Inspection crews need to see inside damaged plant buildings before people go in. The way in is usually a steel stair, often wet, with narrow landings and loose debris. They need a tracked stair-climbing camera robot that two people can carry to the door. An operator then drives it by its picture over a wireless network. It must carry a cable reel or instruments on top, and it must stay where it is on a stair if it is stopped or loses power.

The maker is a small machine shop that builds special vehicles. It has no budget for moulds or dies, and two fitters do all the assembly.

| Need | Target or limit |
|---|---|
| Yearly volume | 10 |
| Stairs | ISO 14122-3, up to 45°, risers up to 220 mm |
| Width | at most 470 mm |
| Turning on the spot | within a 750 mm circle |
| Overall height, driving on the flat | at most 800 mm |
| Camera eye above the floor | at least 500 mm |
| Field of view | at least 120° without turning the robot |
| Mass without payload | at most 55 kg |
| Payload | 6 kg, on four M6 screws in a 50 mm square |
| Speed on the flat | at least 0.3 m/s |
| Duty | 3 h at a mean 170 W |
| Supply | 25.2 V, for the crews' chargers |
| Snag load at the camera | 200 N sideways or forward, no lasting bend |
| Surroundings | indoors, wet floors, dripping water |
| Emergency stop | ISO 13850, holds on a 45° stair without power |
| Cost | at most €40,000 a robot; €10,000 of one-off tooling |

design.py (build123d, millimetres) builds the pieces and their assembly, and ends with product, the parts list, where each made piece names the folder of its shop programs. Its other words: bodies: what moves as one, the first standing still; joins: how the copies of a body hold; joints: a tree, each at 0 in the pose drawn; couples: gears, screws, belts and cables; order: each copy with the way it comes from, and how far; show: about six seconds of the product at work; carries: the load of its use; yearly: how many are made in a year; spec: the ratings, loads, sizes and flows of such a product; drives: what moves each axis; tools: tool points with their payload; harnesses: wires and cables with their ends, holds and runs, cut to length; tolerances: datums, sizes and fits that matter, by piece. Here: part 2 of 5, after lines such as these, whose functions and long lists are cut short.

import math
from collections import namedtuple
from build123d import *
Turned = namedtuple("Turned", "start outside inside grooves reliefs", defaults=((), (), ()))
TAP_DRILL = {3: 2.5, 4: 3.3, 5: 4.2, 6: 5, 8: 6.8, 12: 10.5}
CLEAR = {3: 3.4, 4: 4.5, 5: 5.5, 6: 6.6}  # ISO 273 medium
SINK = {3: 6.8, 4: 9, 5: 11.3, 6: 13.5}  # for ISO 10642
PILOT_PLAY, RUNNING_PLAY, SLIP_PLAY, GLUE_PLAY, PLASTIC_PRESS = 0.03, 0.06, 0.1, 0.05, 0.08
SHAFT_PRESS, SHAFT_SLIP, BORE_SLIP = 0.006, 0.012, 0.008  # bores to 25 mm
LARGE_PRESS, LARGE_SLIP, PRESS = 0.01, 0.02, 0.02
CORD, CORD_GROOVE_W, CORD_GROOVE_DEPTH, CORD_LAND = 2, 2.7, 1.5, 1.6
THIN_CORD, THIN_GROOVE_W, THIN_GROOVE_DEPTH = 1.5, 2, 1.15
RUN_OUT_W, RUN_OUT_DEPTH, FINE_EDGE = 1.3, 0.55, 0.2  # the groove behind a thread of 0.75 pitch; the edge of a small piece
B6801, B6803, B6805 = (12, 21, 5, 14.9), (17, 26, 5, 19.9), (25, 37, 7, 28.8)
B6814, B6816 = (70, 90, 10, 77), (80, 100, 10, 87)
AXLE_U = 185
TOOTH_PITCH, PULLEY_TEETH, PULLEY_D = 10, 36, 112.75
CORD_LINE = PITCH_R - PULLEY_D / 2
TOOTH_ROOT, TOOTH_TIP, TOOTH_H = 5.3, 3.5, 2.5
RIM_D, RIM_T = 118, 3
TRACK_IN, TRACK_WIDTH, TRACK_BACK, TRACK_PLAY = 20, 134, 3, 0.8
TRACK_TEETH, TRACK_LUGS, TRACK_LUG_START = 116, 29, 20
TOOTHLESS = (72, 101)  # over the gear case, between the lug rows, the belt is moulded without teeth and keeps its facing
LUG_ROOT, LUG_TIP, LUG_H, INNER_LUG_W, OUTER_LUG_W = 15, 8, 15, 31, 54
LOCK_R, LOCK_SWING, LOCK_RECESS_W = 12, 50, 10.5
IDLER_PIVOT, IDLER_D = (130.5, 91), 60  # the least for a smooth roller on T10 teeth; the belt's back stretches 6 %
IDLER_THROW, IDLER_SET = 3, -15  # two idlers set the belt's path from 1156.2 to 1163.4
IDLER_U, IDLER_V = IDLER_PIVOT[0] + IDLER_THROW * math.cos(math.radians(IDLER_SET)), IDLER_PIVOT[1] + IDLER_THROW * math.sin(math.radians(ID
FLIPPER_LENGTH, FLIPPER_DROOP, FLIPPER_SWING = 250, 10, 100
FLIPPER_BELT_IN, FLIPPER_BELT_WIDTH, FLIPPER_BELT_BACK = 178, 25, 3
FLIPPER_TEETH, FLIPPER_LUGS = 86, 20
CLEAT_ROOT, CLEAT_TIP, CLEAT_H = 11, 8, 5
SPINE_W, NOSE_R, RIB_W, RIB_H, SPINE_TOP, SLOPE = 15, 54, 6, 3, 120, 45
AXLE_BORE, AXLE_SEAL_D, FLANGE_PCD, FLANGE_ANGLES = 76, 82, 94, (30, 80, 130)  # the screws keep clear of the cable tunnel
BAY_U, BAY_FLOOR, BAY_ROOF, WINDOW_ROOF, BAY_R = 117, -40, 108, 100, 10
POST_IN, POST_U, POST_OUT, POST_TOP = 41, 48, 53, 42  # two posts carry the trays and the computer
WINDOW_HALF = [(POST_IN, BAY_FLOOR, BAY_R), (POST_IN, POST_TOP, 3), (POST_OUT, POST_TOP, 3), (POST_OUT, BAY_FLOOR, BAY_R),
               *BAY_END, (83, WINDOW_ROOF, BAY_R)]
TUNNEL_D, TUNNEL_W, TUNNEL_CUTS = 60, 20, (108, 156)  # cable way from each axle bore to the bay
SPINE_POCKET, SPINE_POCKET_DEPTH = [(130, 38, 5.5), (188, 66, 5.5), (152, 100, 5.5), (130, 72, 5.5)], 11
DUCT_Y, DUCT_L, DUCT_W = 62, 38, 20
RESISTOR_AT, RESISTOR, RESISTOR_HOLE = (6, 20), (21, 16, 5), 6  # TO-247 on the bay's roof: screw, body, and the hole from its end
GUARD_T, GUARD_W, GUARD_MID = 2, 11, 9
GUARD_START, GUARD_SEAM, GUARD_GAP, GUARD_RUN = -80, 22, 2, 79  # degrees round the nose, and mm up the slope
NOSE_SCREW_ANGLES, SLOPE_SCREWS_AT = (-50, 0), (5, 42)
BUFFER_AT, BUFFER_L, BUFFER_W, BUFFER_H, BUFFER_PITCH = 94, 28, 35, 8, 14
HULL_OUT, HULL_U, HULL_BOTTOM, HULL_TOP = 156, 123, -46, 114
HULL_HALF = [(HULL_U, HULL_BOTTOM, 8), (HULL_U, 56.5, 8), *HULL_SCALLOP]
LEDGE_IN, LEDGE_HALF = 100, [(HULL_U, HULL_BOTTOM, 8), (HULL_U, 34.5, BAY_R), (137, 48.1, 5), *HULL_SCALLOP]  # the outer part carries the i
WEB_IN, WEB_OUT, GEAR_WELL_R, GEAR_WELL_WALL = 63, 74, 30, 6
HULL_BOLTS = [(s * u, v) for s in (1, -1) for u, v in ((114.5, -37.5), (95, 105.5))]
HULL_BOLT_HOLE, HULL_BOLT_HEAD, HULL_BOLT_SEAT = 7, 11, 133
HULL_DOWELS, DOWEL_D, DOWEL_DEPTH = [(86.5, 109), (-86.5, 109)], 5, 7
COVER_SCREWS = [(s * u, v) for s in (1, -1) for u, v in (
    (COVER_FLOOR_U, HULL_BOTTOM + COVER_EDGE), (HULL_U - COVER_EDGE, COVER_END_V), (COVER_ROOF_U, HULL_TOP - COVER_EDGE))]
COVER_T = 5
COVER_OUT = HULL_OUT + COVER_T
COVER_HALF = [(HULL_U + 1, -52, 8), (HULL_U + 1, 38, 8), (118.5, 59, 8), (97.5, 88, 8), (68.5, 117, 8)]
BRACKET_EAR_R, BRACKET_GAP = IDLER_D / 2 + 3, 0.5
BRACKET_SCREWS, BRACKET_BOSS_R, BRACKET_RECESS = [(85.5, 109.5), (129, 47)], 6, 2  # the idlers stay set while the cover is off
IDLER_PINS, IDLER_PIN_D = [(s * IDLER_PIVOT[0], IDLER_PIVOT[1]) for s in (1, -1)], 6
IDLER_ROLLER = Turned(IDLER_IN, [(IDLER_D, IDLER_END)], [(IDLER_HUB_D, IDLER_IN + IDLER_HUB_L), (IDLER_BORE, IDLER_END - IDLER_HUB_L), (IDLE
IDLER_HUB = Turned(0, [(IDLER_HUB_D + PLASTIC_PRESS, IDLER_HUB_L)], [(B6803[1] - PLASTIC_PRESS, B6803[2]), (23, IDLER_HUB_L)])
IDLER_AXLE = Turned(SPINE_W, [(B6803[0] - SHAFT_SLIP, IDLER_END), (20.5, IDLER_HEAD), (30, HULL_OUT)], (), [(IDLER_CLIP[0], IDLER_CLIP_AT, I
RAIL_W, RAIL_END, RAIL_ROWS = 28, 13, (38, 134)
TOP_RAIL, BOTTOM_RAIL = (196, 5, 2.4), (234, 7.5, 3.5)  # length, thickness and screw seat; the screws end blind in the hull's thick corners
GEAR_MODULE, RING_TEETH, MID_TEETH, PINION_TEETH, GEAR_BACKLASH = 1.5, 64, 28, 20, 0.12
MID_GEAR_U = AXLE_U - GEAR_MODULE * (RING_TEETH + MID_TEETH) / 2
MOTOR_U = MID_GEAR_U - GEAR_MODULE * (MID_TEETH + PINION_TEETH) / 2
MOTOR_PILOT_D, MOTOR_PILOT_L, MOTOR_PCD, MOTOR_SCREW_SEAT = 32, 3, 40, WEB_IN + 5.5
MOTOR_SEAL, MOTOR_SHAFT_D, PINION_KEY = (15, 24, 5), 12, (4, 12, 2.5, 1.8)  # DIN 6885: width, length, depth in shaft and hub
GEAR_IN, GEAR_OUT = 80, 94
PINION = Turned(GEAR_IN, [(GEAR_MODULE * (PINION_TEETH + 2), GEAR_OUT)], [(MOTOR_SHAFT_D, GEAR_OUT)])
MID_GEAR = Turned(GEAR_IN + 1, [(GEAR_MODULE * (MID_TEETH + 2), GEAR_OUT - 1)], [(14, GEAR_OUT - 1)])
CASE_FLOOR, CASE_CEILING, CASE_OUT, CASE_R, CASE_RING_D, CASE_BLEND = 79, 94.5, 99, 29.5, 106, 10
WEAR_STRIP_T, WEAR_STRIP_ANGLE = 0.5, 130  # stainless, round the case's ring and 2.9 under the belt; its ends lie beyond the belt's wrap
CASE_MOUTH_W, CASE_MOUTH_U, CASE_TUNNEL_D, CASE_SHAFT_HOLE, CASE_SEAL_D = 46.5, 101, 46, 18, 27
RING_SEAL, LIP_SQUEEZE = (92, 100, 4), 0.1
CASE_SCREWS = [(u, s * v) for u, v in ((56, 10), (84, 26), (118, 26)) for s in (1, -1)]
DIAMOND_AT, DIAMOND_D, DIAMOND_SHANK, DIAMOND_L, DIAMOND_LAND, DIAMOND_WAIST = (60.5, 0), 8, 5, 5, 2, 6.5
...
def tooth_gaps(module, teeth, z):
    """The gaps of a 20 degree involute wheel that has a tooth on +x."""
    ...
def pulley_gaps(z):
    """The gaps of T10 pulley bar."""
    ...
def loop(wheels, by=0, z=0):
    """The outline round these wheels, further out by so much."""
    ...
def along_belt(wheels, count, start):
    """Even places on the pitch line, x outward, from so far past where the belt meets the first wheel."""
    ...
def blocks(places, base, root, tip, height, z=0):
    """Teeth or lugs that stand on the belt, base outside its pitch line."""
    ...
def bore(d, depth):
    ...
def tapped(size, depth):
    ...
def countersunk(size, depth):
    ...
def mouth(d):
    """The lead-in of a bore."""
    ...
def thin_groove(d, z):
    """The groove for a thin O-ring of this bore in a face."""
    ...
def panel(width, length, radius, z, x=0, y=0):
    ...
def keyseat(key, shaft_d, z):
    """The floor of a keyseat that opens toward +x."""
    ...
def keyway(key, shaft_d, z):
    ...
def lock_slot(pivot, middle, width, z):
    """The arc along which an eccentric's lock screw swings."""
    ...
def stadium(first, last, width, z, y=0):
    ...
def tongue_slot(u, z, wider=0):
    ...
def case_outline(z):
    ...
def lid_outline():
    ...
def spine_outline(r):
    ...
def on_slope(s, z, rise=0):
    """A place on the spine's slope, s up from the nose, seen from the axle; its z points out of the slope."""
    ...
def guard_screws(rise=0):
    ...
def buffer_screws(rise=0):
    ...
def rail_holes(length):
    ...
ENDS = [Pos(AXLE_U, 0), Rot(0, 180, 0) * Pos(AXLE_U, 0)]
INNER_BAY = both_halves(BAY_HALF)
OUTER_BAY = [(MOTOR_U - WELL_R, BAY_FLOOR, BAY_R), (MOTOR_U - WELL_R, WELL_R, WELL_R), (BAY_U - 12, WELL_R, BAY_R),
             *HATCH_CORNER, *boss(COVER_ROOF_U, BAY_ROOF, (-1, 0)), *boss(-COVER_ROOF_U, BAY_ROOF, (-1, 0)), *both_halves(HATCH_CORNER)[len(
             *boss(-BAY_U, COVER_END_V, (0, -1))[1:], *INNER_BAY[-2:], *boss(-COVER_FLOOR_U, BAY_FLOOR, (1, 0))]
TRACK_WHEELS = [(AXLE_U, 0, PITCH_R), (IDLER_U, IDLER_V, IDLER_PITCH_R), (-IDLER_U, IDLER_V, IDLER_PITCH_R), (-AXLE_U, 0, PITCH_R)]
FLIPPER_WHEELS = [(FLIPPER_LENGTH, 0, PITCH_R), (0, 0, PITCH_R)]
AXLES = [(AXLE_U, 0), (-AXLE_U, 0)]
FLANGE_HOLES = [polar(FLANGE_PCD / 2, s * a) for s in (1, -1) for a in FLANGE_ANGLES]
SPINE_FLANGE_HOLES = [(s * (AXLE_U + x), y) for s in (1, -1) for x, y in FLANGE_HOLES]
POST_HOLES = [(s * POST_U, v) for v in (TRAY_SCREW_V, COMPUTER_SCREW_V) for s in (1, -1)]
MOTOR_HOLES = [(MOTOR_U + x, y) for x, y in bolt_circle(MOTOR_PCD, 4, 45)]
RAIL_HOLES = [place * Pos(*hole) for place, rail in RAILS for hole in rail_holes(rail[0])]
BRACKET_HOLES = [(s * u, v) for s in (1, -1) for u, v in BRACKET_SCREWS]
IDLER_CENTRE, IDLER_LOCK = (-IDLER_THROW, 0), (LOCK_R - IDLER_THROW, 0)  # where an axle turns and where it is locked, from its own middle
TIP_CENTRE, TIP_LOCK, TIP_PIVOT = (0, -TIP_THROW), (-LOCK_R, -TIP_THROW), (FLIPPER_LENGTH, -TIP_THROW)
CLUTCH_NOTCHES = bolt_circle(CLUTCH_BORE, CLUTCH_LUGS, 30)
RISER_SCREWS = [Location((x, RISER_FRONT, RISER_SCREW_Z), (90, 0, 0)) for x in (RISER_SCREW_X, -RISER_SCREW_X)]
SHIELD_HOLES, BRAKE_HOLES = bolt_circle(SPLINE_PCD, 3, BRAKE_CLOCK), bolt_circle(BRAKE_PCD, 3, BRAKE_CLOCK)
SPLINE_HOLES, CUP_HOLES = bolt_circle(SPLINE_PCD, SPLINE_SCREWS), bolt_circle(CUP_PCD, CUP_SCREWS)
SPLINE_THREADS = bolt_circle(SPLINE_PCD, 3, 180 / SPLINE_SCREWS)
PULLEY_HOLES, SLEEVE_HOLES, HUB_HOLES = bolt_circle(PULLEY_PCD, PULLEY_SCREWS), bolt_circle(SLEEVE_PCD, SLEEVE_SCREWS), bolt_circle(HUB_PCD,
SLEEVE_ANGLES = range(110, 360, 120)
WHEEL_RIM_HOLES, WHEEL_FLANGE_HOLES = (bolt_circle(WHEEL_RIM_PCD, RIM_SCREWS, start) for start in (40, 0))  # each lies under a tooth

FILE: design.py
OUTER_RIM_HOLES = bolt_circle(OUTER_RIM_PCD, RIM_SCREWS)
BUFFER_HOLES = [(x, s * BUFFER_PITCH / 2) for s in (1, -1) for x in (GUARD_MID, -GUARD_MID)]
CAMERA_HOLES = [(0, CAMERA_SCREW_SPAN / 2), (0, -CAMERA_SCREW_SPAN / 2)]
MAST_HOLES = [*MAST_FOOT_HOLES, *(LENS_Z + y for _, y in CAMERA_HOLES)]
THREAD = {3: 8, 4: 9, 5: 11, 6: 13, 8: 16}  # depth of a blind thread
CUP_THREAD, WHEEL_THREAD, DECK_THREAD, IDLER_LOCK_THREAD, IDLER_PIN_DEPTH = 7, 11, 7, 6.3, 12


# ================================================================ body
def make_spine():
    with BuildPart() as spine:
        extrude(rounded(spine_outline(NOSE_R)), SPINE_W, both=True)
        extrude(rounded(spine_outline(NOSE_R + RIB_H)), RIB_W / 2, both=True)
        extrude(rounded(both_halves(WINDOW_HALF)), SPINE_W, both=True, mode=Mode.SUBTRACT)
        with BuildSketch():
            for s in (1, -1):
                SlotCenterPoint((s * (TUNNEL_CUTS[0] + (POST_OUT + BAY_U) / 2) / 2, 0), (s * TUNNEL_CUTS[0], 0), TUNNEL_D)
                SlotCenterPoint((s * (TUNNEL_CUTS[1] + AXLE_U) / 2, 0), (s * TUNNEL_CUTS[1], 0), TUNNEL_D)
        extrude(amount=TUNNEL_W / 2, both=True, mode=Mode.SUBTRACT)
        for pocket in (SPINE_POCKET, both_halves(SPINE_POCKET)[len(SPINE_POCKET):]):
            for z in (-SPINE_W, SPINE_W - SPINE_POCKET_DEPTH):
                extrude(rounded(pocket, z), SPINE_POCKET_DEPTH, mode=Mode.SUBTRACT)
        with Locations(*on(AXLES, SPINE_W), *under(AXLES, -SPINE_W)):
            bore(AXLE_SEAL_D + CORD_GROOVE_W, CORD_GROOVE_DEPTH)
            Cylinder((AXLE_SEAL_D - CORD_GROOVE_W) / 2, CORD_GROOVE_DEPTH, align=DOWN)
            bore(AXLE_BORE, SPINE_W)
            mouth(AXLE_BORE)
        for holes, d in ((SPINE_FLANGE_HOLES, 5), (HULL_BOLTS, 6), (POST_HOLES, 4), (HULL_DOWELS, DOWEL_D), (IDLER_PINS, IDLER_PIN_D)):
            with Locations(*holes):
                Hole(d / 2)
        top = Plane((0, SPINE_TOP, 0), x_dir=(0, 0, 1), z_dir=(0, 1, 0))
        with Locations(top), Locations(*FOOT_SCREWS, *DECK_SCREWS):
            tapped(5, THREAD[5])
        with Locations(top), Locations(RESISTOR_AT):
            bore(3, SPINE_TOP - WINDOW_ROOF)
            bore(CLEAR[4], SPINE_TOP - WINDOW_ROOF - THREAD[3])
        extrude(top * panel(DUCT_W, DUCT_L, 6, 0, y=DUCT_Y), -2 * SPINE_W, mode=Mode.SUBTRACT)
        with Locations(*ENDS), Locations(*guard_screws(), *buffer_screws()):
            tapped(3, THREAD[3])
    return spine.part


def guard_section(first, last):
    with BuildSketch(mode=Mode.PRIVATE) as section:
        with BuildLine():
            inner, outer = CenterArc((0, 0), NOSE_R, first, last - first), CenterArc((0, 0), NOSE_R + GUARD_T, first, last - first)
            Line(inner @ 0, outer @ 0)
            Line(inner @ 1, outer @ 1)
        make_face()
    return section.sketch


def make_nose_guard():
    with BuildPart() as guard:
        extrude(guard_section(GUARD_START, GUARD_SEAM), GUARD_W / 2, both=True)
        with Locations(*radial(NOSE_R + GUARD_T, NOSE_SCREW_ANGLES, 0)):
            Hole(CLEAR[3] / 2, 2 * GUARD_T)
    return guard.part


def make_slope_guard():
    with BuildPart() as guard:
        extrude(guard_section(GUARD_SEAM + GUARD_GAP, 90 - SLOPE), GUARD_W / 2, both=True)
        with Locations(on_slope(GUARD_RUN / 2, 0)):
            Box(GUARD_W, GUARD_RUN, GUARD_T, align=UP)
        with Locations(*[on_slope(s, 0, GUARD_T) for s in SLOPE_SCREWS_AT]):
            Hole(CLEAR[3] / 2, 2 * GUARD_T)
    return guard.part


def make_buffer_block():
    with BuildPart() as block:
        extrude(panel(BUFFER_W, BUFFER_L, 3, 0), BUFFER_H)
        chamfer(block.edges().group_by(Axis.Z)[-1], 1)
        Box(RIB_W + 1, BUFFER_L, RIB_H + 0.5, align=UP, mode=Mode.SUBTRACT)  # straddles the rib
        with Locations(*on(BUFFER_HOLES, BUFFER_H)):
            CounterBoreHole(CLEAR[3] / 2, 3.1, 3)
    return block.part


def make_hull():
    with BuildPart() as hull:
        extrude(rounded(both_halves(HULL_HALF), SPINE_W), HULL_OUT - SPINE_W)
        extrude(rounded(both_halves(LEDGE_HALF), LEDGE_IN), HULL_OUT - LEDGE_IN)
        extrude(rounded(INNER_BAY, SPINE_W), WEB_IN - SPINE_W, mode=Mode.SUBTRACT)
        extrude(rounded(OUTER_BAY, WEB_IN), HULL_OUT - WEB_IN, mode=Mode.SUBTRACT)
        with BuildSketch(Plane.XY.offset(WEB_OUT)):  # the gear well opens toward the driven pulley
            SlotCenterPoint((HULL_U, 0), (MOTOR_U, 0), 2 * GEAR_WELL_R)
        extrude(amount=HULL_OUT - WEB_OUT, mode=Mode.SUBTRACT)
        extrude(cord_groove(INNER_BAY, SPINE_W), CORD_GROOVE_DEPTH, mode=Mode.SUBTRACT)
        extrude(cord_groove(OUTER_BAY, HULL_OUT), -CORD_GROOVE_DEPTH, mode=Mode.SUBTRACT)
        with Locations((MOTOR_U, 0, WEB_OUT)):
            bore(MOTOR_SEAL[1], MOTOR_SEAL[2] + 0.5)
            bore(MOTOR_SEAL[0] + 5, WEB_OUT - WEB_IN)
        with Locations(*under([(MOTOR_U, 0)], WEB_IN)):
            bore(MOTOR_PILOT_D, MOTOR_PILOT_L + 0.5)
        with Locations(*on(MOTOR_HOLES, WEB_OUT)):
            bore(9.5, WEB_OUT - MOTOR_SCREW_SEAT)
            bore(CLEAR[5], WEB_OUT - WEB_IN)
        for place, d, depth in (((MID_GEAR_U, 0), GEAR_PIN_D, GEAR_PIN_DEPTH), (DIAMOND_AT, DIAMOND_D, DIAMOND_DEPTH)):
            with Locations((*place, WEB_OUT)):
                bore(d + PILOT_PLAY, depth)
                mouth(d + PILOT_PLAY)
        with Locations(*on(CASE_SCREWS, WEB_OUT)):
            tapped(3, THREAD[3])
        with Locations(*on(HULL_BOLTS, HULL_OUT)):
            CounterBoreHole(HULL_BOLT_HOLE / 2, HULL_BOLT_HEAD / 2, HULL_OUT - HULL_BOLT_SEAT)
        with Locations(*on(COVER_SCREWS + BRACKET_HOLES, HULL_OUT)):
            tapped(4, THREAD[4])
        with Locations(*under(HULL_DOWELS, SPINE_W)):
            bore(DOWEL_D + PILOT_PLAY, DOWEL_DEPTH)
        with Locations(*RAIL_HOLES):
            tapped(4, THREAD[4])
    return hull.part


def make_side_cover():
    with BuildPart() as cover:
        extrude(rounded(both_halves(COVER_HALF), HULL_OUT), COVER_T)
        with Locations(*on(COVER_SCREWS, COVER_OUT)):
            countersunk(4, COVER_T)
        for u in (TONGUE_U, -TONGUE_U):
            extrude(tongue_slot(u, HULL_OUT), TONGUE_SLOT_DEPTH, mode=Mode.SUBTRACT)
            extrude(tongue_slot(u, HULL_OUT, TONGUE_LEAD_IN), TONGUE_LEAD_IN, taper=45, mode=Mode.SUBTRACT)
    return cover.part


def bracket_outline(hand, z):
    lobes = [(IDLER_U, IDLER_V, BRACKET_EAR_R), *[(u, v, BRACKET_BOSS_R) for u, v in BRACKET_SCREWS]]
    with BuildSketch(Plane.XY.offset(z), mode=Mode.PRIVATE) as outline:
        add(loop([(hand * u, v, r) for u, v, r in lobes[::hand]]))
        add(rounded(grown(both_halves(COVER_HALF), BRACKET_GAP)), mode=Mode.SUBTRACT)
    return outline.sketch


def bracket_slot(hand, width, z):
    return lock_slot((hand * IDLER_PIVOT[0], IDLER_PIVOT[1]), 90 + hand * (IDLER_SET - 90), width, z)


def make_idler_bracket():
    with BuildPart() as bracket:
        extrude(bracket_outline(1, HULL_OUT), COVER_T)
        with Locations(*on(BRACKET_SCREWS, COVER_OUT)):
            countersunk(4, COVER_T)
        with Locations((*IDLER_PIVOT, COVER_OUT)):
            countersunk(5, COVER_T)
        extrude(bracket_slot(1, CLEAR[5], HULL_OUT), COVER_T, dir=(0, 0, 1), mode=Mode.SUBTRACT)
        extrude(bracket_slot(1, LOCK_RECESS_W, COVER_OUT), BRACKET_RECESS, dir=(0, 0, -1), mode=Mode.SUBTRACT)
    return bracket.part


def make_mirrored_idler_bracket():
    with BuildPart() as bracket:
        mirror(make_idler_bracket(), Plane.YZ)
    return bracket.part


def make_slide_rail(size=TOP_RAIL):
    length, thickness, seat = size
    with BuildPart() as rail:
        extrude(panel(length, RAIL_W, 5, 0), thickness)
        chamfer(rail.edges().group_by(Axis.Z)[-1], 3)
        with Locations(*on(rail_holes(length), thickness)):
            CounterBoreHole(CLEAR[5] / 2, 4.5, thickness - seat)  # wide holes let the plastic grow
    return rail.part


def make_bottom_rail():
    return make_slide_rail(BOTTOM_RAIL)


def make_idler_roller():
    with BuildPart() as roller:
        revolve(half_section(IDLER_ROLLER))
    return roller.part


def make_idler_hub():
    with BuildPart() as hub:
        revolve(half_section(IDLER_HUB))
    return hub.part


def make_idler_axle():
    """An eccentric between the spine's pin and the bracket's pivot screw; the lock screw sits in its head."""
    with BuildPart() as axle:
        revolve(half_section(IDLER_AXLE))
        with Locations((*IDLER_CENTRE, HULL_OUT)):
            tapped(5, THREAD[5])
        with Locations((*IDLER_LOCK, HULL_OUT)):
            tapped(5, IDLER_LOCK_THREAD)
        with Locations(*under([IDLER_CENTRE], SPINE_W)):
            bore(IDLER_PIN_D + PILOT_PLAY, IDLER_PIN_DEPTH)
    return axle.part


# ================================================================ track drive
def make_pinion():
    with BuildPart() as pinion:
        revolve(half_section(PINION))
        extrude(tooth_gaps(GEAR_MODULE, PINION_TEETH, GEAR_IN), GEAR_OUT - GEAR_IN, mode=Mode.SUBTRACT)
        extrude(keyway(PINION_KEY, MOTOR_SHAFT_D, GEAR_IN), GEAR_OUT - GEAR_IN, mode=Mode.SUBTRACT)
    return pinion.part


def make_intermediate_gear():
    with BuildPart() as gear:
        revolve(half_section(MID_GEAR))
        extrude(tooth_gaps(GEAR_MODULE, MID_TEETH, GEAR_IN), GEAR_OUT - GEAR_IN, mode=Mode.SUBTRACT)
    return gear.part


def make_gear_case():
    """Its ring carries two lip seals on the ring gear's hubs. The intermediate gear goes in at the mouth and slides along the tunnel into mesh."""
    with BuildPart() as case:
        extrude(case_outline(WEB_OUT), CASE_OUT - WEB_OUT)
        extrude(stadium(MOTOR_U, CASE_MOUTH_U, CASE_MOUTH_W, CASE_FLOOR), CASE_OUT - CASE_FLOOR, mode=Mode.SUBTRACT)
        extrude(stadium(CASE_MOUTH_U, MID_GEAR_U, CASE_TUNNEL_D, CASE_FLOOR), CASE_CEILING - CASE_FLOOR, mode=Mode.SUBTRACT)
        with Locations(*under([(MOTOR_U, 0)], WEB_OUT)):
            bore(CASE_SEAL_D + CORD_GROOVE_W, CORD_GROOVE_DEPTH)
            Cylinder((CASE_SEAL_D - CORD_GROOVE_W) / 2, CORD_GROOVE_DEPTH, align=DOWN)
        for holes, d in (([(AXLE_U, 0)], RING_SEAL[1]), ([(MOTOR_U, 0)], CASE_SHAFT_HOLE), ([(MID_GEAR_U, 0)], GEAR_PIN_D - PRESS),
                         ([DIAMOND_AT], DIAMOND_SHANK - PRESS), (CASE_SCREWS, CLEAR[3])):
            with Locations(*on(holes, CASE_OUT)):
                Hole(d / 2)
        with Locations((AXLE_U, 0, CASE_OUT), *under([(AXLE_U, 0)], WEB_OUT)):
            mouth(RING_SEAL[1])
    return case.part


def make_wear_strip():
    with BuildPart() as strip:
        with BuildSketch(Plane.XZ.rotated((0, 0, -WEAR_STRIP_ANGLE))):
            with Locations((CASE_RING_D / 2, WEB_OUT)):
                Rectangle(WEAR_STRIP_T, CASE_OUT - WEB_OUT, align=Align.MIN)
        revolve(revolution_arc=2 * WEAR_STRIP_ANGLE)
    return strip.part


def make_gear_case_lid():
    with BuildPart() as lid:
        extrude(lid_outline(), LID_T)
    return lid.part


def make_gear_case_gasket():
    with BuildPart() as gasket:
        extrude(lid_outline(), GASKET_T)
        extrude(stadium(MOTOR_U, CASE_MOUTH_U, CASE_MOUTH_W, 0), GASKET_T, mode=Mode.SUBTRACT)
    return gasket.part


def make_ring_gear():
    with BuildPart() as gear:
        revolve(half_section(RING_GEAR))
        extrude(tooth_gaps(GEAR_MODULE, RING_TEETH, GEAR_IN), GEAR_OUT - GEAR_IN, mode=Mode.SUBTRACT)
        with Locations(*on(PULLEY_HOLES, RING_OUT)):
            Hole(CLEAR[3] / 2)
    return gear.part


def make_spacer_ring():
    with BuildPart() as ring:
        revolve(half_section(SPACER_RING))
        with Locations(*on(PULLEY_HOLES, RING_OUT)):
            Hole(CLEAR[3] / 2)
    return ring.part


def make_inner_pulley():
    with BuildPart() as pulley:
        revolve(half_section(INNER_PULLEY))
        extrude(pulley_gaps(0), PULLEY_END, mode=Mode.SUBTRACT)
        with Locations(*on(PULLEY_HOLES, RING_IN)):
            Hole(CLEAR[3] / 2)
    return pulley.part


def make_outer_pulley():
    with BuildPart() as pulley:
        revolve(half_section(OUTER_PULLEY))
        extrude(pulley_gaps(0), PULLEY_END, mode=Mode.SUBTRACT)
        with Locations(*under(PULLEY_HOLES, RING_OUT)):
            tapped(3, THREAD[3])
        with Locations(*radial(SLEEVE_SCREW_R + 1, SLEEVE_ANGLES, SLEEVE_SCREW_W)):
            CounterSinkHole(CLEAR[4] / 2, SINK[4] / 2 + 1, 7, 90)
    return pulley.part


def make_inner_rim():
    with BuildPart() as rim:
        revolve(half_section(INNER_RIM))
    return rim.part


def make_outer_rim():
    return make_pulley_rim(OUTER_RIM_HOLES)


def make_drive_sleeve():
    with BuildPart() as sleeve:
        revolve(half_section(DRIVE_SLEEVE))
        with Locations(*on(SLEEVE_HOLES, SLEEVE_END)):
            tapped(4, THREAD[5])
        with Locations(*on(OUTER_RIM_HOLES, OUTER_RIM_FACE)):
            tapped(3, THREAD[3])
        with Locations(*radial(B6816[1] / 2, SLEEVE_ANGLES, SLEEVE_SCREW_W)):
            Hole(4 / 2, THREAD[4])
    return sleeve.part


# ================================================================ flipper drive
def make_axle_housing():
    with BuildPart() as housing:
        revolve(half_section(AXLE_HOUSING))
        with Locations(*on(FLANGE_HOLES, FLANGE_FACE)):
            Hole(CLEAR[5] / 2)
        with Locations(*on(SPLINE_HOLES, SPLINE_IN), *under(SHIELD_HOLES, SHIELD_SEAT)):
            tapped(3, THREAD[3])
    return housing.part


def make_motor_shield():
    with BuildPart() as shield:
        revolve(half_section(MOTOR_SHIELD))
        with Locations(*on(SHIELD_HOLES, SHIELD_SEAT)):
            Hole(CLEAR[3] / 2)
        with Locations(*on(BRAKE_HOLES, SHIELD_SEAT)):
            Hole(3 / 2)
        with BuildSketch(Plane.XY.offset(BRAKE_FACE)):  # the stator's leads pass here
            SlotCenterPoint((SPLINE_D / 2, 0), (SHIELD_NOTCH_R, 0), SHIELD_NOTCH_W)
        extrude(amount=SHIELD_SEAT - BRAKE_FACE, mode=Mode.SUBTRACT)
    return shield.part


def make_rotor_shaft():
    with BuildPart() as shaft:
        revolve(half_section(ROTOR_SHAFT))
        for d, z in ((BRAKE_BORE, BRAKE_KEY_AT), (WAVE_BORE, WAVE_KEY_AT)):
            extrude(keyseat(ROTOR_KEY, d, z), ROTOR_KEY[0], mode=Mode.SUBTRACT)
    return shaft.part


def make_rotor_nut():
    with BuildPart() as nut:
        revolve(half_section(ROTOR_NUT, FINE_EDGE))
        extrude(hexagon(ROTOR_HOLE + SLIP_PLAY, SPLINE_OUT), ROTOR_NUT.outside[-1][1] - SPLINE_OUT, mode=Mode.SUBTRACT)
    return nut.part


def make_clamp_ring():
    with BuildPart() as ring:
        revolve(half_section(CLAMP_RING, 0))
        with Locations(*on(CUP_HOLES, CUP_FLOOR)):
            Hole(CLEAR[4] / 2)
    return ring.part


def make_bearing_nose():
    with BuildPart() as nose:
        revolve(half_section(BEARING_NOSE))
        with Locations(*on(SPLINE_HOLES + SPLINE_THREADS, NOSE_FACE)):
            Hole(CLEAR[3] / 2)
    return nose.part


def make_flipper_shaft():
    with BuildPart() as shaft:
        revolve(half_section(FLIPPER_SHAFT))
        with BuildSketch(Plane.XY.offset(HUB_IN)):
            Circle(B6805[0] / 2)
            RegularPolygon((HEX_AF - PILOT_PLAY) / 2, 6, major_radius=False, mode=Mode.SUBTRACT)
        extrude(amount=HUB_SEAT - HUB_IN, mode=Mode.SUBTRACT)
        with Locations(*under(CUP_HOLES, CUP_OUT)):
            tapped(4, CUP_THREAD)
    return shaft.part


# ================================================================ flipper
def make_flipper_hub():
    with BuildPart() as hub:
        revolve(half_section(FLIPPER_HUB))
        with BuildSketch(Plane.XY.offset(HUB_IN)):
            RegularPolygon(HEX_AF / 2 + 0.005, 6, major_radius=False)
        extrude(amount=HUB_SEAT - HUB_IN, mode=Mode.SUBTRACT)
    return hub.part


def make_hub_screw():
    with BuildPart() as screw:
        revolve(half_section(HUB_SCREW))
        extrude(hexagon(HUB_SCREW_KEY + SLIP_PLAY, HUB_SCREW.start), PLATE_IN - HUB_SCREW.start, mode=Mode.SUBTRACT)
    return screw.part


def make_hub_cap():
    """Closes the clutch, and turns the sensor tube with the plate."""
    with BuildPart() as cap:
        revolve(half_section(HUB_CAP))
        with Locations(*under([(0, 0)], HUB_CAP.start)):
            bore(SENSOR_TUBE_D + SLIP_PLAY, SENSOR_OUT - HUB_CAP.start)
        with Locations(*on(bolt_circle(CAP_SPANNER, 2), HUB_CAP.outside[-1][1])):
            bore(SPANNER_HOLE_D, SPANNER_HOLE_DEPTH)
    return cap.part


def make_sensor_tube():
    with BuildPart() as tube:
        drum(SENSOR_TUBE_D, SENSOR_IN, SENSOR_OUT)
        Hole(SENSOR_TUBE_D / 2 - SENSOR_TUBE_WALL, SENSOR_OUT)
    return tube.part

def make_clutch_nut():
    d, start, width = NUT_GROOVE
    with BuildPart() as nut:
        revolve(half_section(CLUTCH_NUT, FINE_EDGE))
        drum(d, start, start + width, Mode.SUBTRACT)
        with Locations(*under(bolt_circle(NUT_SPANNER, 2), CLUTCH_NUT.start)):
            bore(SPANNER_HOLE_D, SPANNER_HOLE_DEPTH)
    return nut.part


def make_clutch_cup():
    with BuildPart() as cup:
        revolve(half_section(CLUTCH_CUP, 0.3))
        extrude(thin_groove(CLUTCH_SEAL_D, PLATE_IN), -THIN_GROOVE_DEPTH, mode=Mode.SUBTRACT)
        with Locations(*on(HUB_HOLES, PLATE_IN)):
            tapped(4, THREAD[4])
        with Locations(*on(CLUTCH_NOTCHES, PLATE_IN)):
            bore(CLUTCH_NOTCH_D, CLUTCH_NOTCH_DEPTH)
    return cup.part


def make_pressure_ring():
    with BuildPart() as ring:
        with BuildSketch():
            Circle((CLUTCH_BORE - CLUTCH_PLAY) / 2)
            with Locations(*CLUTCH_NOTCHES):
                Circle((CLUTCH_NOTCH_D - CLUTCH_PLAY) / 2)
            Circle(LINING[0] / 2, mode=Mode.SUBTRACT)
        extrude(amount=PRESSURE_RING_T)
    return ring.part


def make_flipper_arm():
    with BuildPart() as arm:
        extrude(loop([(FLIPPER_LENGTH, 0, ARM_TIP_R), (0, 0, ARM_ROOT_R)], z=ARM_IN), ARM_OUT - ARM_IN)
        with Locations(*under([(0, 0)], ARM_IN)):
            Hole((B6814[1] + LARGE_SLIP) / 2)
            mouth(B6814[1])
        with Locations(*under([*FLIPPER_POSTS, TIP_PIVOT], ARM_IN)):
            countersunk(5, ARM_OUT - ARM_IN)
        extrude(lock_slot(TIP_PIVOT, 180, CLEAR[5], ARM_IN), ARM_OUT - ARM_IN, dir=(0, 0, 1), mode=Mode.SUBTRACT)
        extrude(lock_slot(TIP_PIVOT, 180, LOCK_RECESS_W, ARM_IN), ARM_RECESS, dir=(0, 0, 1), mode=Mode.SUBTRACT)
        for pocket in ARM_POCKETS:
            extrude(rounded(pocket, ARM_OUT), -ARM_POCKET_DEPTH, mode=Mode.SUBTRACT)
    return arm.part


def make_flipper_plate():
    with BuildPart() as plate:
        extrude(loop([(FLIPPER_LENGTH, 0, PLATE_R), (0, 0, PLATE_R)], z=PLATE_IN), PLATE_OUT - PLATE_IN)
        extrude(panel(*PLATE_WINDOW, PLATE_IN, FLIPPER_LENGTH / 2), PLATE_OUT - PLATE_IN, mode=Mode.SUBTRACT)
        with Locations((0, 0, PLATE_OUT)):
            Hole(CAP_THREAD.d / 2)
        extrude(thin_groove(CAP_SEAL_D, PLATE_OUT), -THIN_GROOVE_DEPTH, mode=Mode.SUBTRACT)
        with Locations(*on(HUB_HOLES, PLATE_OUT)):
            countersunk(4, PLATE_OUT - PLATE_IN)
        with Locations(*on([*FLIPPER_POSTS, TIP_PIVOT], PLATE_OUT)):
            countersunk(5, PLATE_OUT - PLATE_IN)
    return plate.part


def make_flipper_post():
    with BuildPart() as post:
        revolve(half_section(FLIPPER_POST))
        with Locations((0, 0, PLATE_IN), *under([(0, 0)], ARM_OUT)):
            tapped(5, THREAD[5])
    return post.part


def make_belt_guide():
    with BuildPart() as guide:
        extrude(panel(GUIDE_L, GUIDE_H, 8, 0, FLIPPER_LENGTH / 2), GUIDE_T)
        extrude(panel(GUIDE_L, RIM_D, 8, GUIDE_T, FLIPPER_LENGTH / 2), -GUIDE_LIP_T)
        extrude(panel(*GUIDE_WINDOW, 0, FLIPPER_LENGTH / 2), GUIDE_T, mode=Mode.SUBTRACT)
        with Locations(*FLIPPER_POSTS):
            Hole((FLIPPER_POST.outside[0][0] + 0.5) / 2)
    return guide.part


def make_root_pulley():
    with BuildPart() as pulley:
        revolve(half_section(ROOT_PULLEY))
        extrude(pulley_gaps(WHEEL_IN), WHEEL_OUT - WHEEL_IN, mode=Mode.SUBTRACT)
        with Locations(*on(SLEEVE_HOLES, ROOT_WEB)):
            Hole(CLEAR[4] / 2)
        with Locations(*under(WHEEL_RIM_HOLES, WHEEL_IN), *on(WHEEL_FLANGE_HOLES, WHEEL_OUT)):
            tapped(3, WHEEL_THREAD)
    return pulley.part


def make_tip_pulley():
    with BuildPart() as pulley:
        revolve(half_section(TIP_PULLEY))
        extrude(pulley_gaps(WHEEL_IN), WHEEL_OUT - WHEEL_IN, mode=Mode.SUBTRACT)
        with Locations(*on(bolt_circle(TIP_HOLLOW_PCD, TIP_HOLLOWS), WHEEL_END)):
            bore(TIP_HOLLOW_D, TIP_HOLLOW_DEPTH)
        with Locations(*under(WHEEL_RIM_HOLES, WHEEL_IN), *on(WHEEL_FLANGE_HOLES, WHEEL_OUT)):
            tapped(3, WHEEL_THREAD)
    return pulley.part


def make_pulley_rim(holes=WHEEL_RIM_HOLES):
    with BuildPart() as rim:
        with BuildSketch():
            Circle(RIM_D / 2)
            Circle(WHEEL_HUB_D / 2 + 0.15, mode=Mode.SUBTRACT)
        extrude(amount=RIM_T)
        with Locations(*under(holes, 0)):
            countersunk(3, RIM_T)
    return rim.part


def make_pulley_flange():
    with BuildPart() as flange:
        revolve(half_section(WHEEL_FLANGE))
        with Locations(*on(WHEEL_FLANGE_HOLES, WHEEL_END)):
            countersunk(3, WHEEL_END - WHEEL_OUT)
    return flange.part


def make_tip_axle():
    """An eccentric between two pivot screws; the lock screw sits in its head."""
    with BuildPart() as axle:
        revolve(half_section(TIP_AXLE))
        with Locations((*TIP_CENTRE, PLATE_IN), *under([TIP_CENTRE], ARM_OUT)):
            tapped(5, THREAD[5])
        with Locations((*TIP_LOCK, TIP_HEAD)):
            Hole(5 / 2)
    return axle.part


def make_tip_collar():
    with BuildPart() as collar:
        revolve(half_section(TIP_COLLAR, 0.2))
    return collar.part


# ================================================================ belts, bought endless with their lugs
def band(wheels, back):
    with BuildSketch(mode=Mode.PRIVATE) as ring:
        add(loop(wheels, back - CORD_LINE))
        add(loop(wheels, -CORD_LINE), mode=Mode.SUBTRACT)
    return ring.sketch


def belt_teeth(wheels, teeth, z):
    return blocks(along_belt(wheels, teeth, TOOTH_PITCH / 2), -CORD_LINE, TOOTH_ROOT + (TOOTH_ROOT - TOOTH_TIP) / TOOTH_H, TOOTH_TIP, -TOOTH_H, z)


def make_main_track_belt():
    lugs = along_belt(TRACK_WHEELS, TRACK_LUGS, TRACK_LUG_START - AXLE_U)
    with BuildPart() as belt:
        extrude(band(TRACK_WHEELS, TRACK_BACK), TRACK_WIDTH)
        extrude(belt_teeth(TRACK_WHEELS, TRACK_TEETH, 0), TOOTHLESS[0] - TRACK_IN)
        extrude(belt_teeth(TRACK_WHEELS, TRACK_TEETH, TRACK_WIDTH), TOOTHLESS[1] - TRACK_IN - TRACK_WIDTH)
        extrude(blocks(lugs, TRACK_BACK - CORD_LINE, LUG_ROOT, LUG_TIP, LUG_H), INNER_LUG_W)
        extrude(blocks(lugs, TRACK_BACK - CORD_LINE, LUG_ROOT, LUG_TIP, LUG_H, TRACK_WIDTH), -OUTER_LUG_W)
    return belt.part


def make_flipper_belt():
    cleats = along_belt(FLIPPER_WHEELS, FLIPPER_LUGS, PULLEY_TEETH * TOOTH_PITCH / 4)
    with BuildPart() as belt:
        extrude(band(FLIPPER_WHEELS, FLIPPER_BELT_BACK), FLIPPER_BELT_WIDTH)
        extrude(belt_teeth(FLIPPER_WHEELS, FLIPPER_TEETH, 0), FLIPPER_BELT_WIDTH)
        extrude(blocks(cleats, FLIPPER_BELT_BACK - CORD_LINE, CLEAT_ROOT, CLEAT_TIP, CLEAT_H), FLIPPER_BELT_WIDTH)
    return belt.part


# ================================================================ trays and boards
def make_electronics_tray():
    with BuildPart() as tray:
        with BuildSketch(Plane.ZY):
            with BuildLine():
                FilletPolyline((SPINE_W + TRAY_T / 2, TRAY_FLANGE_V), (SPINE_W + TRAY_T / 2, TRAY_V + TRAY_T / 2), (TRAY_IN, TRAY_V + TRAY_T / 2), radius=1.5 * TRAY_T)
            trace(line_width=TRAY_T)
        extrude(amount=TRAY_FLANGE_U, both=True)
        with BuildSketch(Plane.XZ.offset(-TRAY_V)):
            with Locations((0, TRAY_IN)):
                Rectangle(2 * TRAY_U, TRAY_OUT - TRAY_IN, align=(Align.CENTER, Align.MIN))
            with Locations((TONGUE_U, TRAY_OUT), (-TONGUE_U, TRAY_OUT)):
                Rectangle(TONGUE_W, HULL_OUT + TONGUE_IN_COVER - TRAY_OUT, align=(Align.CENTER, Align.MIN))
            fillet(vertices(), TRAY_T)
            with Locations(*TRAY_STANDOFFS):
                Circle(STANDOFF_D / 2, mode=Mode.SUBTRACT)
            with Locations(*CRADLE_SCREWS):
                Circle(CLEAR[3] / 2, mode=Mode.SUBTRACT)
        extrude(amount=-TRAY_T)
        with Locations(*on(POST_HOLES[:2], SPINE_W + TRAY_T)):
            bore(CLEAR[4], TRAY_T)
    return tray.part


def make_battery_cradle():
    u, top, floor = CRADLE_U + CRADLE_T / 2, TRAY_V - CRADLE_T / 2, CRADLE_FLOOR - CRADLE_T / 2
    with BuildPart() as cradle:
        with BuildSketch(Plane.XY.offset(CRADLE_IN)):
            with BuildLine():
                FilletPolyline((-CRADLE_LIP, top), (-u, top), (-u, floor), (u, floor), (u, top), (CRADLE_LIP, top),
                               radius=[r + CRADLE_T / 2 for r in (CRADLE_T, PACK_R, PACK_R, CRADLE_T)])
            trace(line_width=CRADLE_T)
        extrude(amount=CRADLE_OUT - CRADLE_IN, dir=(0, 0, 1))
        with Locations(Plane.XZ.offset(-TRAY_V)), Locations(*CRADLE_SCREWS):
            Hole(STANDOFF_D / 2, 2 * CRADLE_T)
    return cradle.part


def bare_board(length, width, holes):
    with BuildSketch(mode=Mode.PRIVATE) as board:
        RectangleRounded(length, width, 2)
        with Locations(*holes):
            Circle(1.6, mode=Mode.SUBTRACT)
    return board.sketch


def make_motor_driver_board():
    with BuildPart() as board:
        extrude(bare_board(BOARD_L, BOARD_W, BOARD_HOLES), BOARD_T)
    return board.part


def make_power_board():
    with BuildPart() as board:
        extrude(bare_board(BOARD_L, BOARD_W, BOARD_HOLES), BOARD_T)
    return board.part


def make_sensor_board():
    with BuildPart() as board:
        extrude(bare_board(DECK_BOARD_W, DECK_BOARD_L, DECK_BOARD_HOLES), BOARD_T)
    return board.part


# ================================================================ deck and mast
def make_riser():
    with BuildPart() as riser:
        extrude(panel(RISER_W, RISER_REAR - RISER_FRONT, 3, SPINE_TOP, y=(RISER_FRONT + RISER_REAR) / 2), RISER_TOP - SPINE_TOP)
        extrude(panel(WELL_W, WELL_L, 6, SPINE_TOP, y=WELL_Y), RISER_TOP - SPINE_TOP, mode=Mode.SUBTRACT)
        for y, length in RISER_POCKETS:
            extrude(panel(WELL_W, length, 6, RISER_TOP, y=y), -RISER_POCKET_DEPTH, mode=Mode.SUBTRACT)
        with Locations(*on(FOOT_SCREWS + DECK_SCREWS, RISER_TOP)):
            Hole(CLEAR[5] / 2)
        with Locations(*RISER_SCREWS):
            tapped(4, THREAD[4])
    return riser.part


def make_deck():
    y, width, length, depth = DECK_POCKET
    with BuildPart() as deck:
        extrude(panel(DECK_W, DECK_REAR - DECK_FRONT, 3, RISER_TOP, y=(DECK_FRONT + DECK_REAR) / 2), DECK_TOP - RISER_TOP)
        extrude(panel(WELL_W, WELL_L, 6, RISER_TOP, y=WELL_Y), DECK_TOP - RISER_TOP, mode=Mode.SUBTRACT)
        extrude(panel(width, length, 6, DECK_TOP, y=y), -depth, mode=Mode.SUBTRACT)
        with Locations(*on(FOOT_SCREWS, DECK_TOP)):
            Hole(CLEAR[5] / 2)
        with Locations(*on(DECK_SCREWS, DECK_TOP)):
            CounterBoreHole(CLEAR[5] / 2, 5, DECK_TOP - DECK_SCREW_SEAT)
        with Locations(*on(PLATFORM_SCREWS + BOX_SCREWS, DECK_TOP)):
            tapped(3, DECK_THREAD)
        with Locations(*on(PAYLOAD_HOLES, DECK_TOP)):
            Hole(6 / 2)
    return deck.part


def make_platform():
    with BuildPart() as platform:
        extrude(panel(PLATFORM_W, PLATFORM_L, 3, 0, y=PLATFORM_Y), PLATFORM_T)
        with Locations(*PLATFORM_SCREWS, *DECK_POSTS):
            Hole(CLEAR[3] / 2)
    return platform.part


def make_switch_box():
    middle, length = (BOX_FRONT + BOX_REAR) / 2, BOX_REAR - BOX_FRONT
    with BuildPart() as box:
        extrude(panel(DECK_W, length, 3, DECK_TOP, y=middle), BOX_TOP - DECK_TOP)
        extrude(panel(DECK_W - 2 * BOX_SIDE, length - 2 * BOX_END, 5.2, DECK_TOP, y=middle), BOX_TOP - BOX_ROOF - DECK_TOP, mode=Mode.SUBTRACT)
        for holes, d in ((GLANDS + [VENT_AT], GLAND_THREAD), ([SWITCH_AT], SWITCH_HOLE), ([STOP_AT], STOP_HOLE), ([CHARGE_AT], CHARGE_HOLE), (BOX_SCREWS, CLEAR[3])):
            with Locations(*on(holes, BOX_TOP)):
                Hole(d / 2)
    return box.part


def foot_upright(z):
    return panel(FOOT_W, FOOT_KEY_H + FOOT_POST_T, 3, z, y=FOOT_KEY_FACE + (FOOT_KEY_H + FOOT_POST_T) / 2)


def make_mast_foot():
    with BuildPart() as foot:
        extrude(foot_upright(DECK_TOP), FOOT_TOP - DECK_TOP)
        with Locations((0, 0, FOOT_TOP)):
            Box(FOOT_W, MAST, FOOT_TOP - DECK_TOP, align=DOWN, mode=Mode.SUBTRACT)
        with Locations((0, FOOT_KEY_FACE + FOOT_KEY_H / 2, FOOT_TOP)):
            Box(FOOT_KEY_W, FOOT_KEY_H, FOOT_TOP - FOOT_KEY_LOW, align=DOWN)
        extrude(panel(FOOT_W, FOOT_L, 3, DECK_TOP), FOOT_T)
        with Locations(*on(FOOT_SCREWS, DECK_TOP + FOOT_T)):
            Hole(CLEAR[5] / 2)
        with Locations(*under([(0, 0)], DECK_TOP)):
            countersunk(5, FOOT_T)
        with Locations(Plane.XZ.offset(-FOOT_KEY_FACE)), Locations(*[(0, z) for z in MAST_FOOT_HOLES]):
            tapped(4, THREAD[6])
    return foot.part


def mast_section(z=0):
    face, lip, core = MAST / 2, MAST / 2 - MAST_LIP, MAST_CORE / 2
    half = [(core, -MAST_SLOT / 2), (lip - 1, -MAST_CHAMBER / 2), (lip, -MAST_CHAMBER / 2), (lip, -MAST_SLOT / 2), (face, -MAST_SLOT / 2)]
    with BuildSketch(Plane.XY.offset(z), mode=Mode.PRIVATE) as section:
        RectangleRounded(MAST, MAST, 1)
        with PolarLocations(0, 4):
            Polygon(*half, *[(x, -y) for x, y in reversed(half)], align=None, mode=Mode.SUBTRACT)
        Circle(TAP_DRILL[5] / 2, mode=Mode.SUBTRACT)
    return section.sketch


def make_mast():
    with BuildPart() as mast:
        extrude(mast_section(DECK_TOP + FOOT_T), MAST_TOP - DECK_TOP - FOOT_T)
        with Locations(*under([(0, 0)], DECK_TOP + FOOT_T)):
            bore(5, THREAD[8])
        with Locations(Plane.XZ), Locations(*[(0, z) for z in MAST_HOLES]):
            Hole(CLEAR[4] / 2, MAST)
        with Locations(Plane.XZ.offset(MAST / 2)), Locations(*[(0, z) for z in MAST_FOOT_HOLES]):
            bore(MAST_SCREW_WELL, (MAST - MAST_CORE) / 2)  # the heads bear on the core
    return mast.part


# ================================================================ mast camera: z points forward from the mast's face
def camera_outline(z):
    with BuildSketch(Plane.XY.offset(z), mode=Mode.PRIVATE) as outline:
        Circle(CAMERA_LOBE_R)
        Rectangle(CAMERA_LOBE_W, 2 * CAMERA_LOBE_R + 2, mode=Mode.INTERSECT)
        with BuildSketch(mode=Mode.PRIVATE) as ear:
            Circle(CAMERA_EAR_R)
            Rectangle(CAMERA_LOBE_R, CAMERA_EAR_W, align=(Align.MIN, Align.CENTER), mode=Mode.INTERSECT)
        add(ear.sketch)
        Circle(CAMERA_R)
        offset(amount=8)
        offset(amount=-16)
        offset(amount=8)
    return outline.sketch


def camera_crown(wall):
    with BuildSketch(Plane.XZ, mode=Mode.PRIVATE) as section:
        with BuildLine():
            crown = RadiusArc((BEZEL_D / 2 + 1 - wall, CAMERA_FACE - 2 * wall), (CAMERA_LOBE_R + 1 - wall, CAMERA_SHOULDER - wall), 40)
            Polyline(crown @ 1, (CAMERA_LOBE_R + 1 - wall, 0), (0, 0), (0, CAMERA_FACE - 2 * wall), crown @ 0)
        make_face()
    return section.sketch


def make_camera_base():
    x, y, width, height = CAMERA_PORT
    with BuildPart() as base:
        extrude(camera_outline(0), CAMERA_BASE_T)
        extrude(panel(width, height, 4, 0, x, y), CAMERA_BASE_T, mode=Mode.SUBTRACT)
        for holes, d in ((CAMERA_HOLES, 4), (MODULE_SCREWS, 3), (CAMERA_BOSSES, CLEAR[3])):
            with Locations(*holes):
                Hole(d / 2)
    return base.part


def make_camera_gasket():
    x, y, width, height = CAMERA_PORT
    with BuildPart() as gasket:
        extrude(camera_outline(0), CAMERA_GASKET_T)
        extrude(panel(width, height, 4, 0, x, y), CAMERA_GASKET_T, mode=Mode.SUBTRACT)
        with Locations(*MODULE_SCREWS, *CAMERA_BOSSES):
            Hole(CLEAR[3] / 2)
    return gasket.part


def make_camera_shell():
    with BuildPart() as room:
        revolve(camera_crown(CAMERA_WALL))
        Cylinder(CAMERA_R - CAMERA_WALL, CAMERA_FACE, align=UP, mode=Mode.INTERSECT)
        with Locations(MICROPHONE_AT):
            drum(MEMBRANE_D + 1, MEMBRANE_SEAT, CAMERA_FACE, Mode.SUBTRACT)
    with BuildPart() as shell:
        extrude(camera_outline(CAMERA_SEAT), CAMERA_FACE)
        revolve(camera_crown(0), mode=Mode.INTERSECT)
        add(room.part, mode=Mode.SUBTRACT)
        with BuildSketch(Plane.XY.offset(CAMERA_SHOULDER)):  # the card slot is blind, so that it lets no water in
            with Locations(CARD_SLOT_AT):
                SlotOverall(*CARD_SLOT, rotation=90)
        extrude(amount=CAMERA_FACE, mode=Mode.SUBTRACT)
        with Locations((0, 0, CAMERA_FACE)):
            CounterBoreHole(BEZEL_SEAT_D / 2 + 0.15, BEZEL_D / 2 + 0.6, 2)
        with Locations(*under(CAMERA_BOSSES, CAMERA_SEAT)):
            bore(2.3, 10)
        with Locations(LAMP_AT):
            Hole(4.1)
        with BuildSketch():
            with Locations(MICROPHONE_AT):
                SlotOverall(8, 2, rotation=-20)
        extrude(amount=CAMERA_FACE, mode=Mode.SUBTRACT)
    return shell.part


BEZEL_PROFILE = [(BEZEL_SEAT_D / 2, CAMERA_FACE - 6), (BEZEL_SEAT_D / 2, CAMERA_FACE - 2), (BEZEL_D / 2, CAMERA_FACE - 2), (BEZEL_D / 2, CAMERA_FACE + 1),
                 (BEZEL_D / 2 - 6, BEZEL_TOP - 2), (WINDOW_D / 2 + 2, BEZEL_TOP)]
BEZEL_BORE = [(WINDOW_D + 6.4, CAMERA_FACE + 2), (WINDOW_D + 0.4, BEZEL_TOP)]


def make_camera_bezel():
    with BuildPart() as bezel:
        with BuildSketch(Plane.XZ):
            Polygon(*BEZEL_PROFILE, *reversed(flank(BEZEL_PROFILE[0][1], BEZEL_BORE, True)), align=None)
        revolve()
    return bezel.part


# ================================================================ bought parts
CAP_HEAD, KEY_SIZE = {3: 5.5, 4: 7, 5: 8.5, 6: 10}, {3: 2.5, 4: 3, 5: 4, 6: 5, 8: 6}  # ISO 4762
SMALL_KEY = {3: 2, 4: 2.5, 5: 3, 6: 4, 8: 5}  # ISO 7380, ISO 10642
BUTTON_HEAD = {3: 5.7, 4: 7.6, 5: 9.5}


def hexagon(across, z):
    with BuildSketch(Plane.XY.offset(z), mode=Mode.PRIVATE) as shape:
        RegularPolygon(across / 2, 6, major_radius=False)
    return shape.sketch


def drum(d, low, high, mode=Mode.ADD):
    with Locations((0, 0, low)):
        Cylinder(d / 2, high - low, align=UP, mode=mode)


def make_cap_screw(size, length):
    with BuildPart() as screw:
        drum(size, -length, 0)
        drum(CAP_HEAD[size], 0, size)
        chamfer(screw.edges().group_by(Axis.Z)[0] + screw.edges().group_by(Axis.Z)[-1], size / 10)
        extrude(hexagon(KEY_SIZE[size], size), -0.55 * size, mode=Mode.SUBTRACT)
    return screw.part


def make_sunk_screw(size, length):
    with BuildPart() as screw:
        drum(size, -length, 0)
        Cone(size / 2, 1.12 * size, 0.62 * size, align=DOWN)
        chamfer(screw.edges().group_by(Axis.Z)[0], size / 10)
        extrude(hexagon(SMALL_KEY[size], 0), -0.44 * size, mode=Mode.SUBTRACT)
    return screw.part


def make_button_screw(size, length):
    head, height = BUTTON_HEAD[size] / 2, 0.55 * size
    with BuildPart() as screw:
        with BuildSketch(Plane.XZ):
            with BuildLine():
                side = Polyline((0.45 * head, height), (0, height), (0, -length), (0.4 * size, -length), (size / 2, size / 10 - length), (size / 2, 0), (head, 0), (head, 0.15 * height))
                RadiusArc(side @ 0, side @ 1, 1.2 * head)
            make_face()
        revolve()
        extrude(hexagon(SMALL_KEY[size], height), -0.6 * height, mode=Mode.SUBTRACT)
    return screw.part


def make_tapping_screw():
    with BuildPart() as screw:
        with BuildSketch(Plane.XZ):
            Polygon((0, -13), (0.3, -13), (1.45, -10.7), (1.45, 0), (2.75, 0), (2.75, 1.4), (1.8, 2.4), (0, 2.4), align=None)
        revolve()
    return screw.part


def make_gear_pin():
    with BuildPart() as pin:
        revolve(half_section(Turned(-GEAR_PIN_L, [(GEAR_PIN_D, 0)])))
        bore(6, GEAR_PIN_THREAD)
    return pin.part


def make_diamond_pin():
    """Its two lands bear across the line to the gear pin."""
    half = [(DIAMOND_LAND / 2, -DIAMOND_D / 2), (DIAMOND_WAIST / 2, 0), (DIAMOND_LAND / 2, DIAMOND_D / 2)]
    with BuildPart() as pin:
        revolve(half_section(Turned(-DIAMOND_L, [(DIAMOND_D - SHAFT_SLIP, 0), (DIAMOND_SHANK, DIAMOND_L)])))
        with BuildSketch():
            Polygon(*half, *[(-x, -y) for x, y in half], align=None)
        extrude(amount=DIAMOND_L, both=True, mode=Mode.INTERSECT)
    return pin.part


def make_gear_bush():
    with BuildPart() as bush:
        revolve(half_section(GEAR_BUSH, 0.3))
    return bush.part


def make_ring(inside, outside, height):
    with BuildPart() as ring:
        drum(outside, 0, height)
        Hole(inside / 2)
    return ring.part


def make_disc_spring():
    inside, outside, thickness = CLUTCH_SPRING
    with BuildPart() as spring:
        with BuildSketch(Plane.XZ):
            underside = [(inside / 2, 0), (inside / 2 + 1, 0), (outside / 2 - 1, SPRING_CONE), (outside / 2, SPRING_CONE)]
            Polygon(*underside, *[(r, z + thickness) for r, z in reversed(underside)], align=None)
        revolve()
    return spring.part


def make_dowel(d, length):
    with BuildPart() as pin:
        revolve(half_section(Turned(0, [(d, length)]), d / 10))
    return pin.part


def make_key(key, shaft_d, z):
    with BuildPart() as bar:
        extrude(keyseat(key, shaft_d, z), key[0])
    return bar.part


def make_circlip(inside, outside, thickness):
    with BuildPart() as clip:
        drum(outside, 0, thickness)
        Hole(inside / 2)
        with Locations((inside / 2, 0)):
            Box(inside / 2, inside / 10, 2 * thickness, mode=Mode.SUBTRACT)
    return clip.part


def make_inner_ring(size):
    with BuildPart() as ring:
        revolve(half_section(Turned(0, [(size[3], size[2])], [(size[0], size[2])]), 0.3))
    return ring.part


def make_outer_ring(size):
    """With its balls and its two seals, which lie a little under the faces."""
    _, outside, width, shoulder = size
    with BuildPart() as ring:
        revolve(half_section(Turned(0, [(outside, width)], [(shoulder + 0.1, width)]), 0.3))
        with Locations((0, 0, 0), (0, 0, width)):
            Cylinder((outside + shoulder) / 4, 0.8, mode=Mode.SUBTRACT)
    return ring.part


def make_o_ring(inside, cord):
    with BuildPart() as ring:
        Torus((inside + cord) / 2, cord / 2)
    return ring.part


def make_cord_seal(corners):
    path = rounded(grown(corners, CORD_LAND + CORD_GROOVE_W / 2)).wire()
    with BuildPart() as seal:
        with BuildSketch(Plane(path @ 0, x_dir=(0, 0, 1), z_dir=path % 0)):
            Circle(CORD / 2)
        sweep(path=path)
    return seal.part


def make_shaft_seal(shaft, outside, width):
    r, room = shaft / 2, (outside - shaft) / 2
    case = [(0.93, 0), (1, 0.1), (1, 0.9), (0.93, 1), (0.76, 1), (0.72, 0.95), (0.72, 0.28)]
    lips = [(0.3, 0.28), (0.25, 0.42), (0.36, 0.6), (0.36, 0.88), (0.23, 0.95), (0, 0.72), (0.2, 0.28), (0, 0.1), (0, 0.04), (0.22, 0)]
    with BuildPart() as seal:
        with BuildSketch(Plane.XZ):
            Polygon(*[(r + a * room, b * width) for a, b in case], *[(r - LIP_SQUEEZE + a * width, b * width) for a, b in lips], align=None)
        revolve()
    return seal.part


def make_stator():
    with BuildPart() as stator:
        drum(STATOR_D - 3.6, STATOR_IN - WINDING, STATOR_OUT + WINDING)
        drum(STATOR_BORE + 1.5, STATOR_IN - WINDING, STATOR_OUT + WINDING, Mode.SUBTRACT)
        fillet(stator.edges().filter_by(GeomType.CIRCLE), 1.2)
        drum(STATOR_D, STATOR_IN, STATOR_OUT)
        drum(STATOR_BORE, STATOR_IN, STATOR_OUT, Mode.SUBTRACT)
        with Locations((0, 0, STATOR_IN)), PolarLocations(STATOR_BORE / 2, 18):
            Box(1.2, 1.2, STATOR_OUT - STATOR_IN, align=UP, mode=Mode.SUBTRACT)
    return stator.part
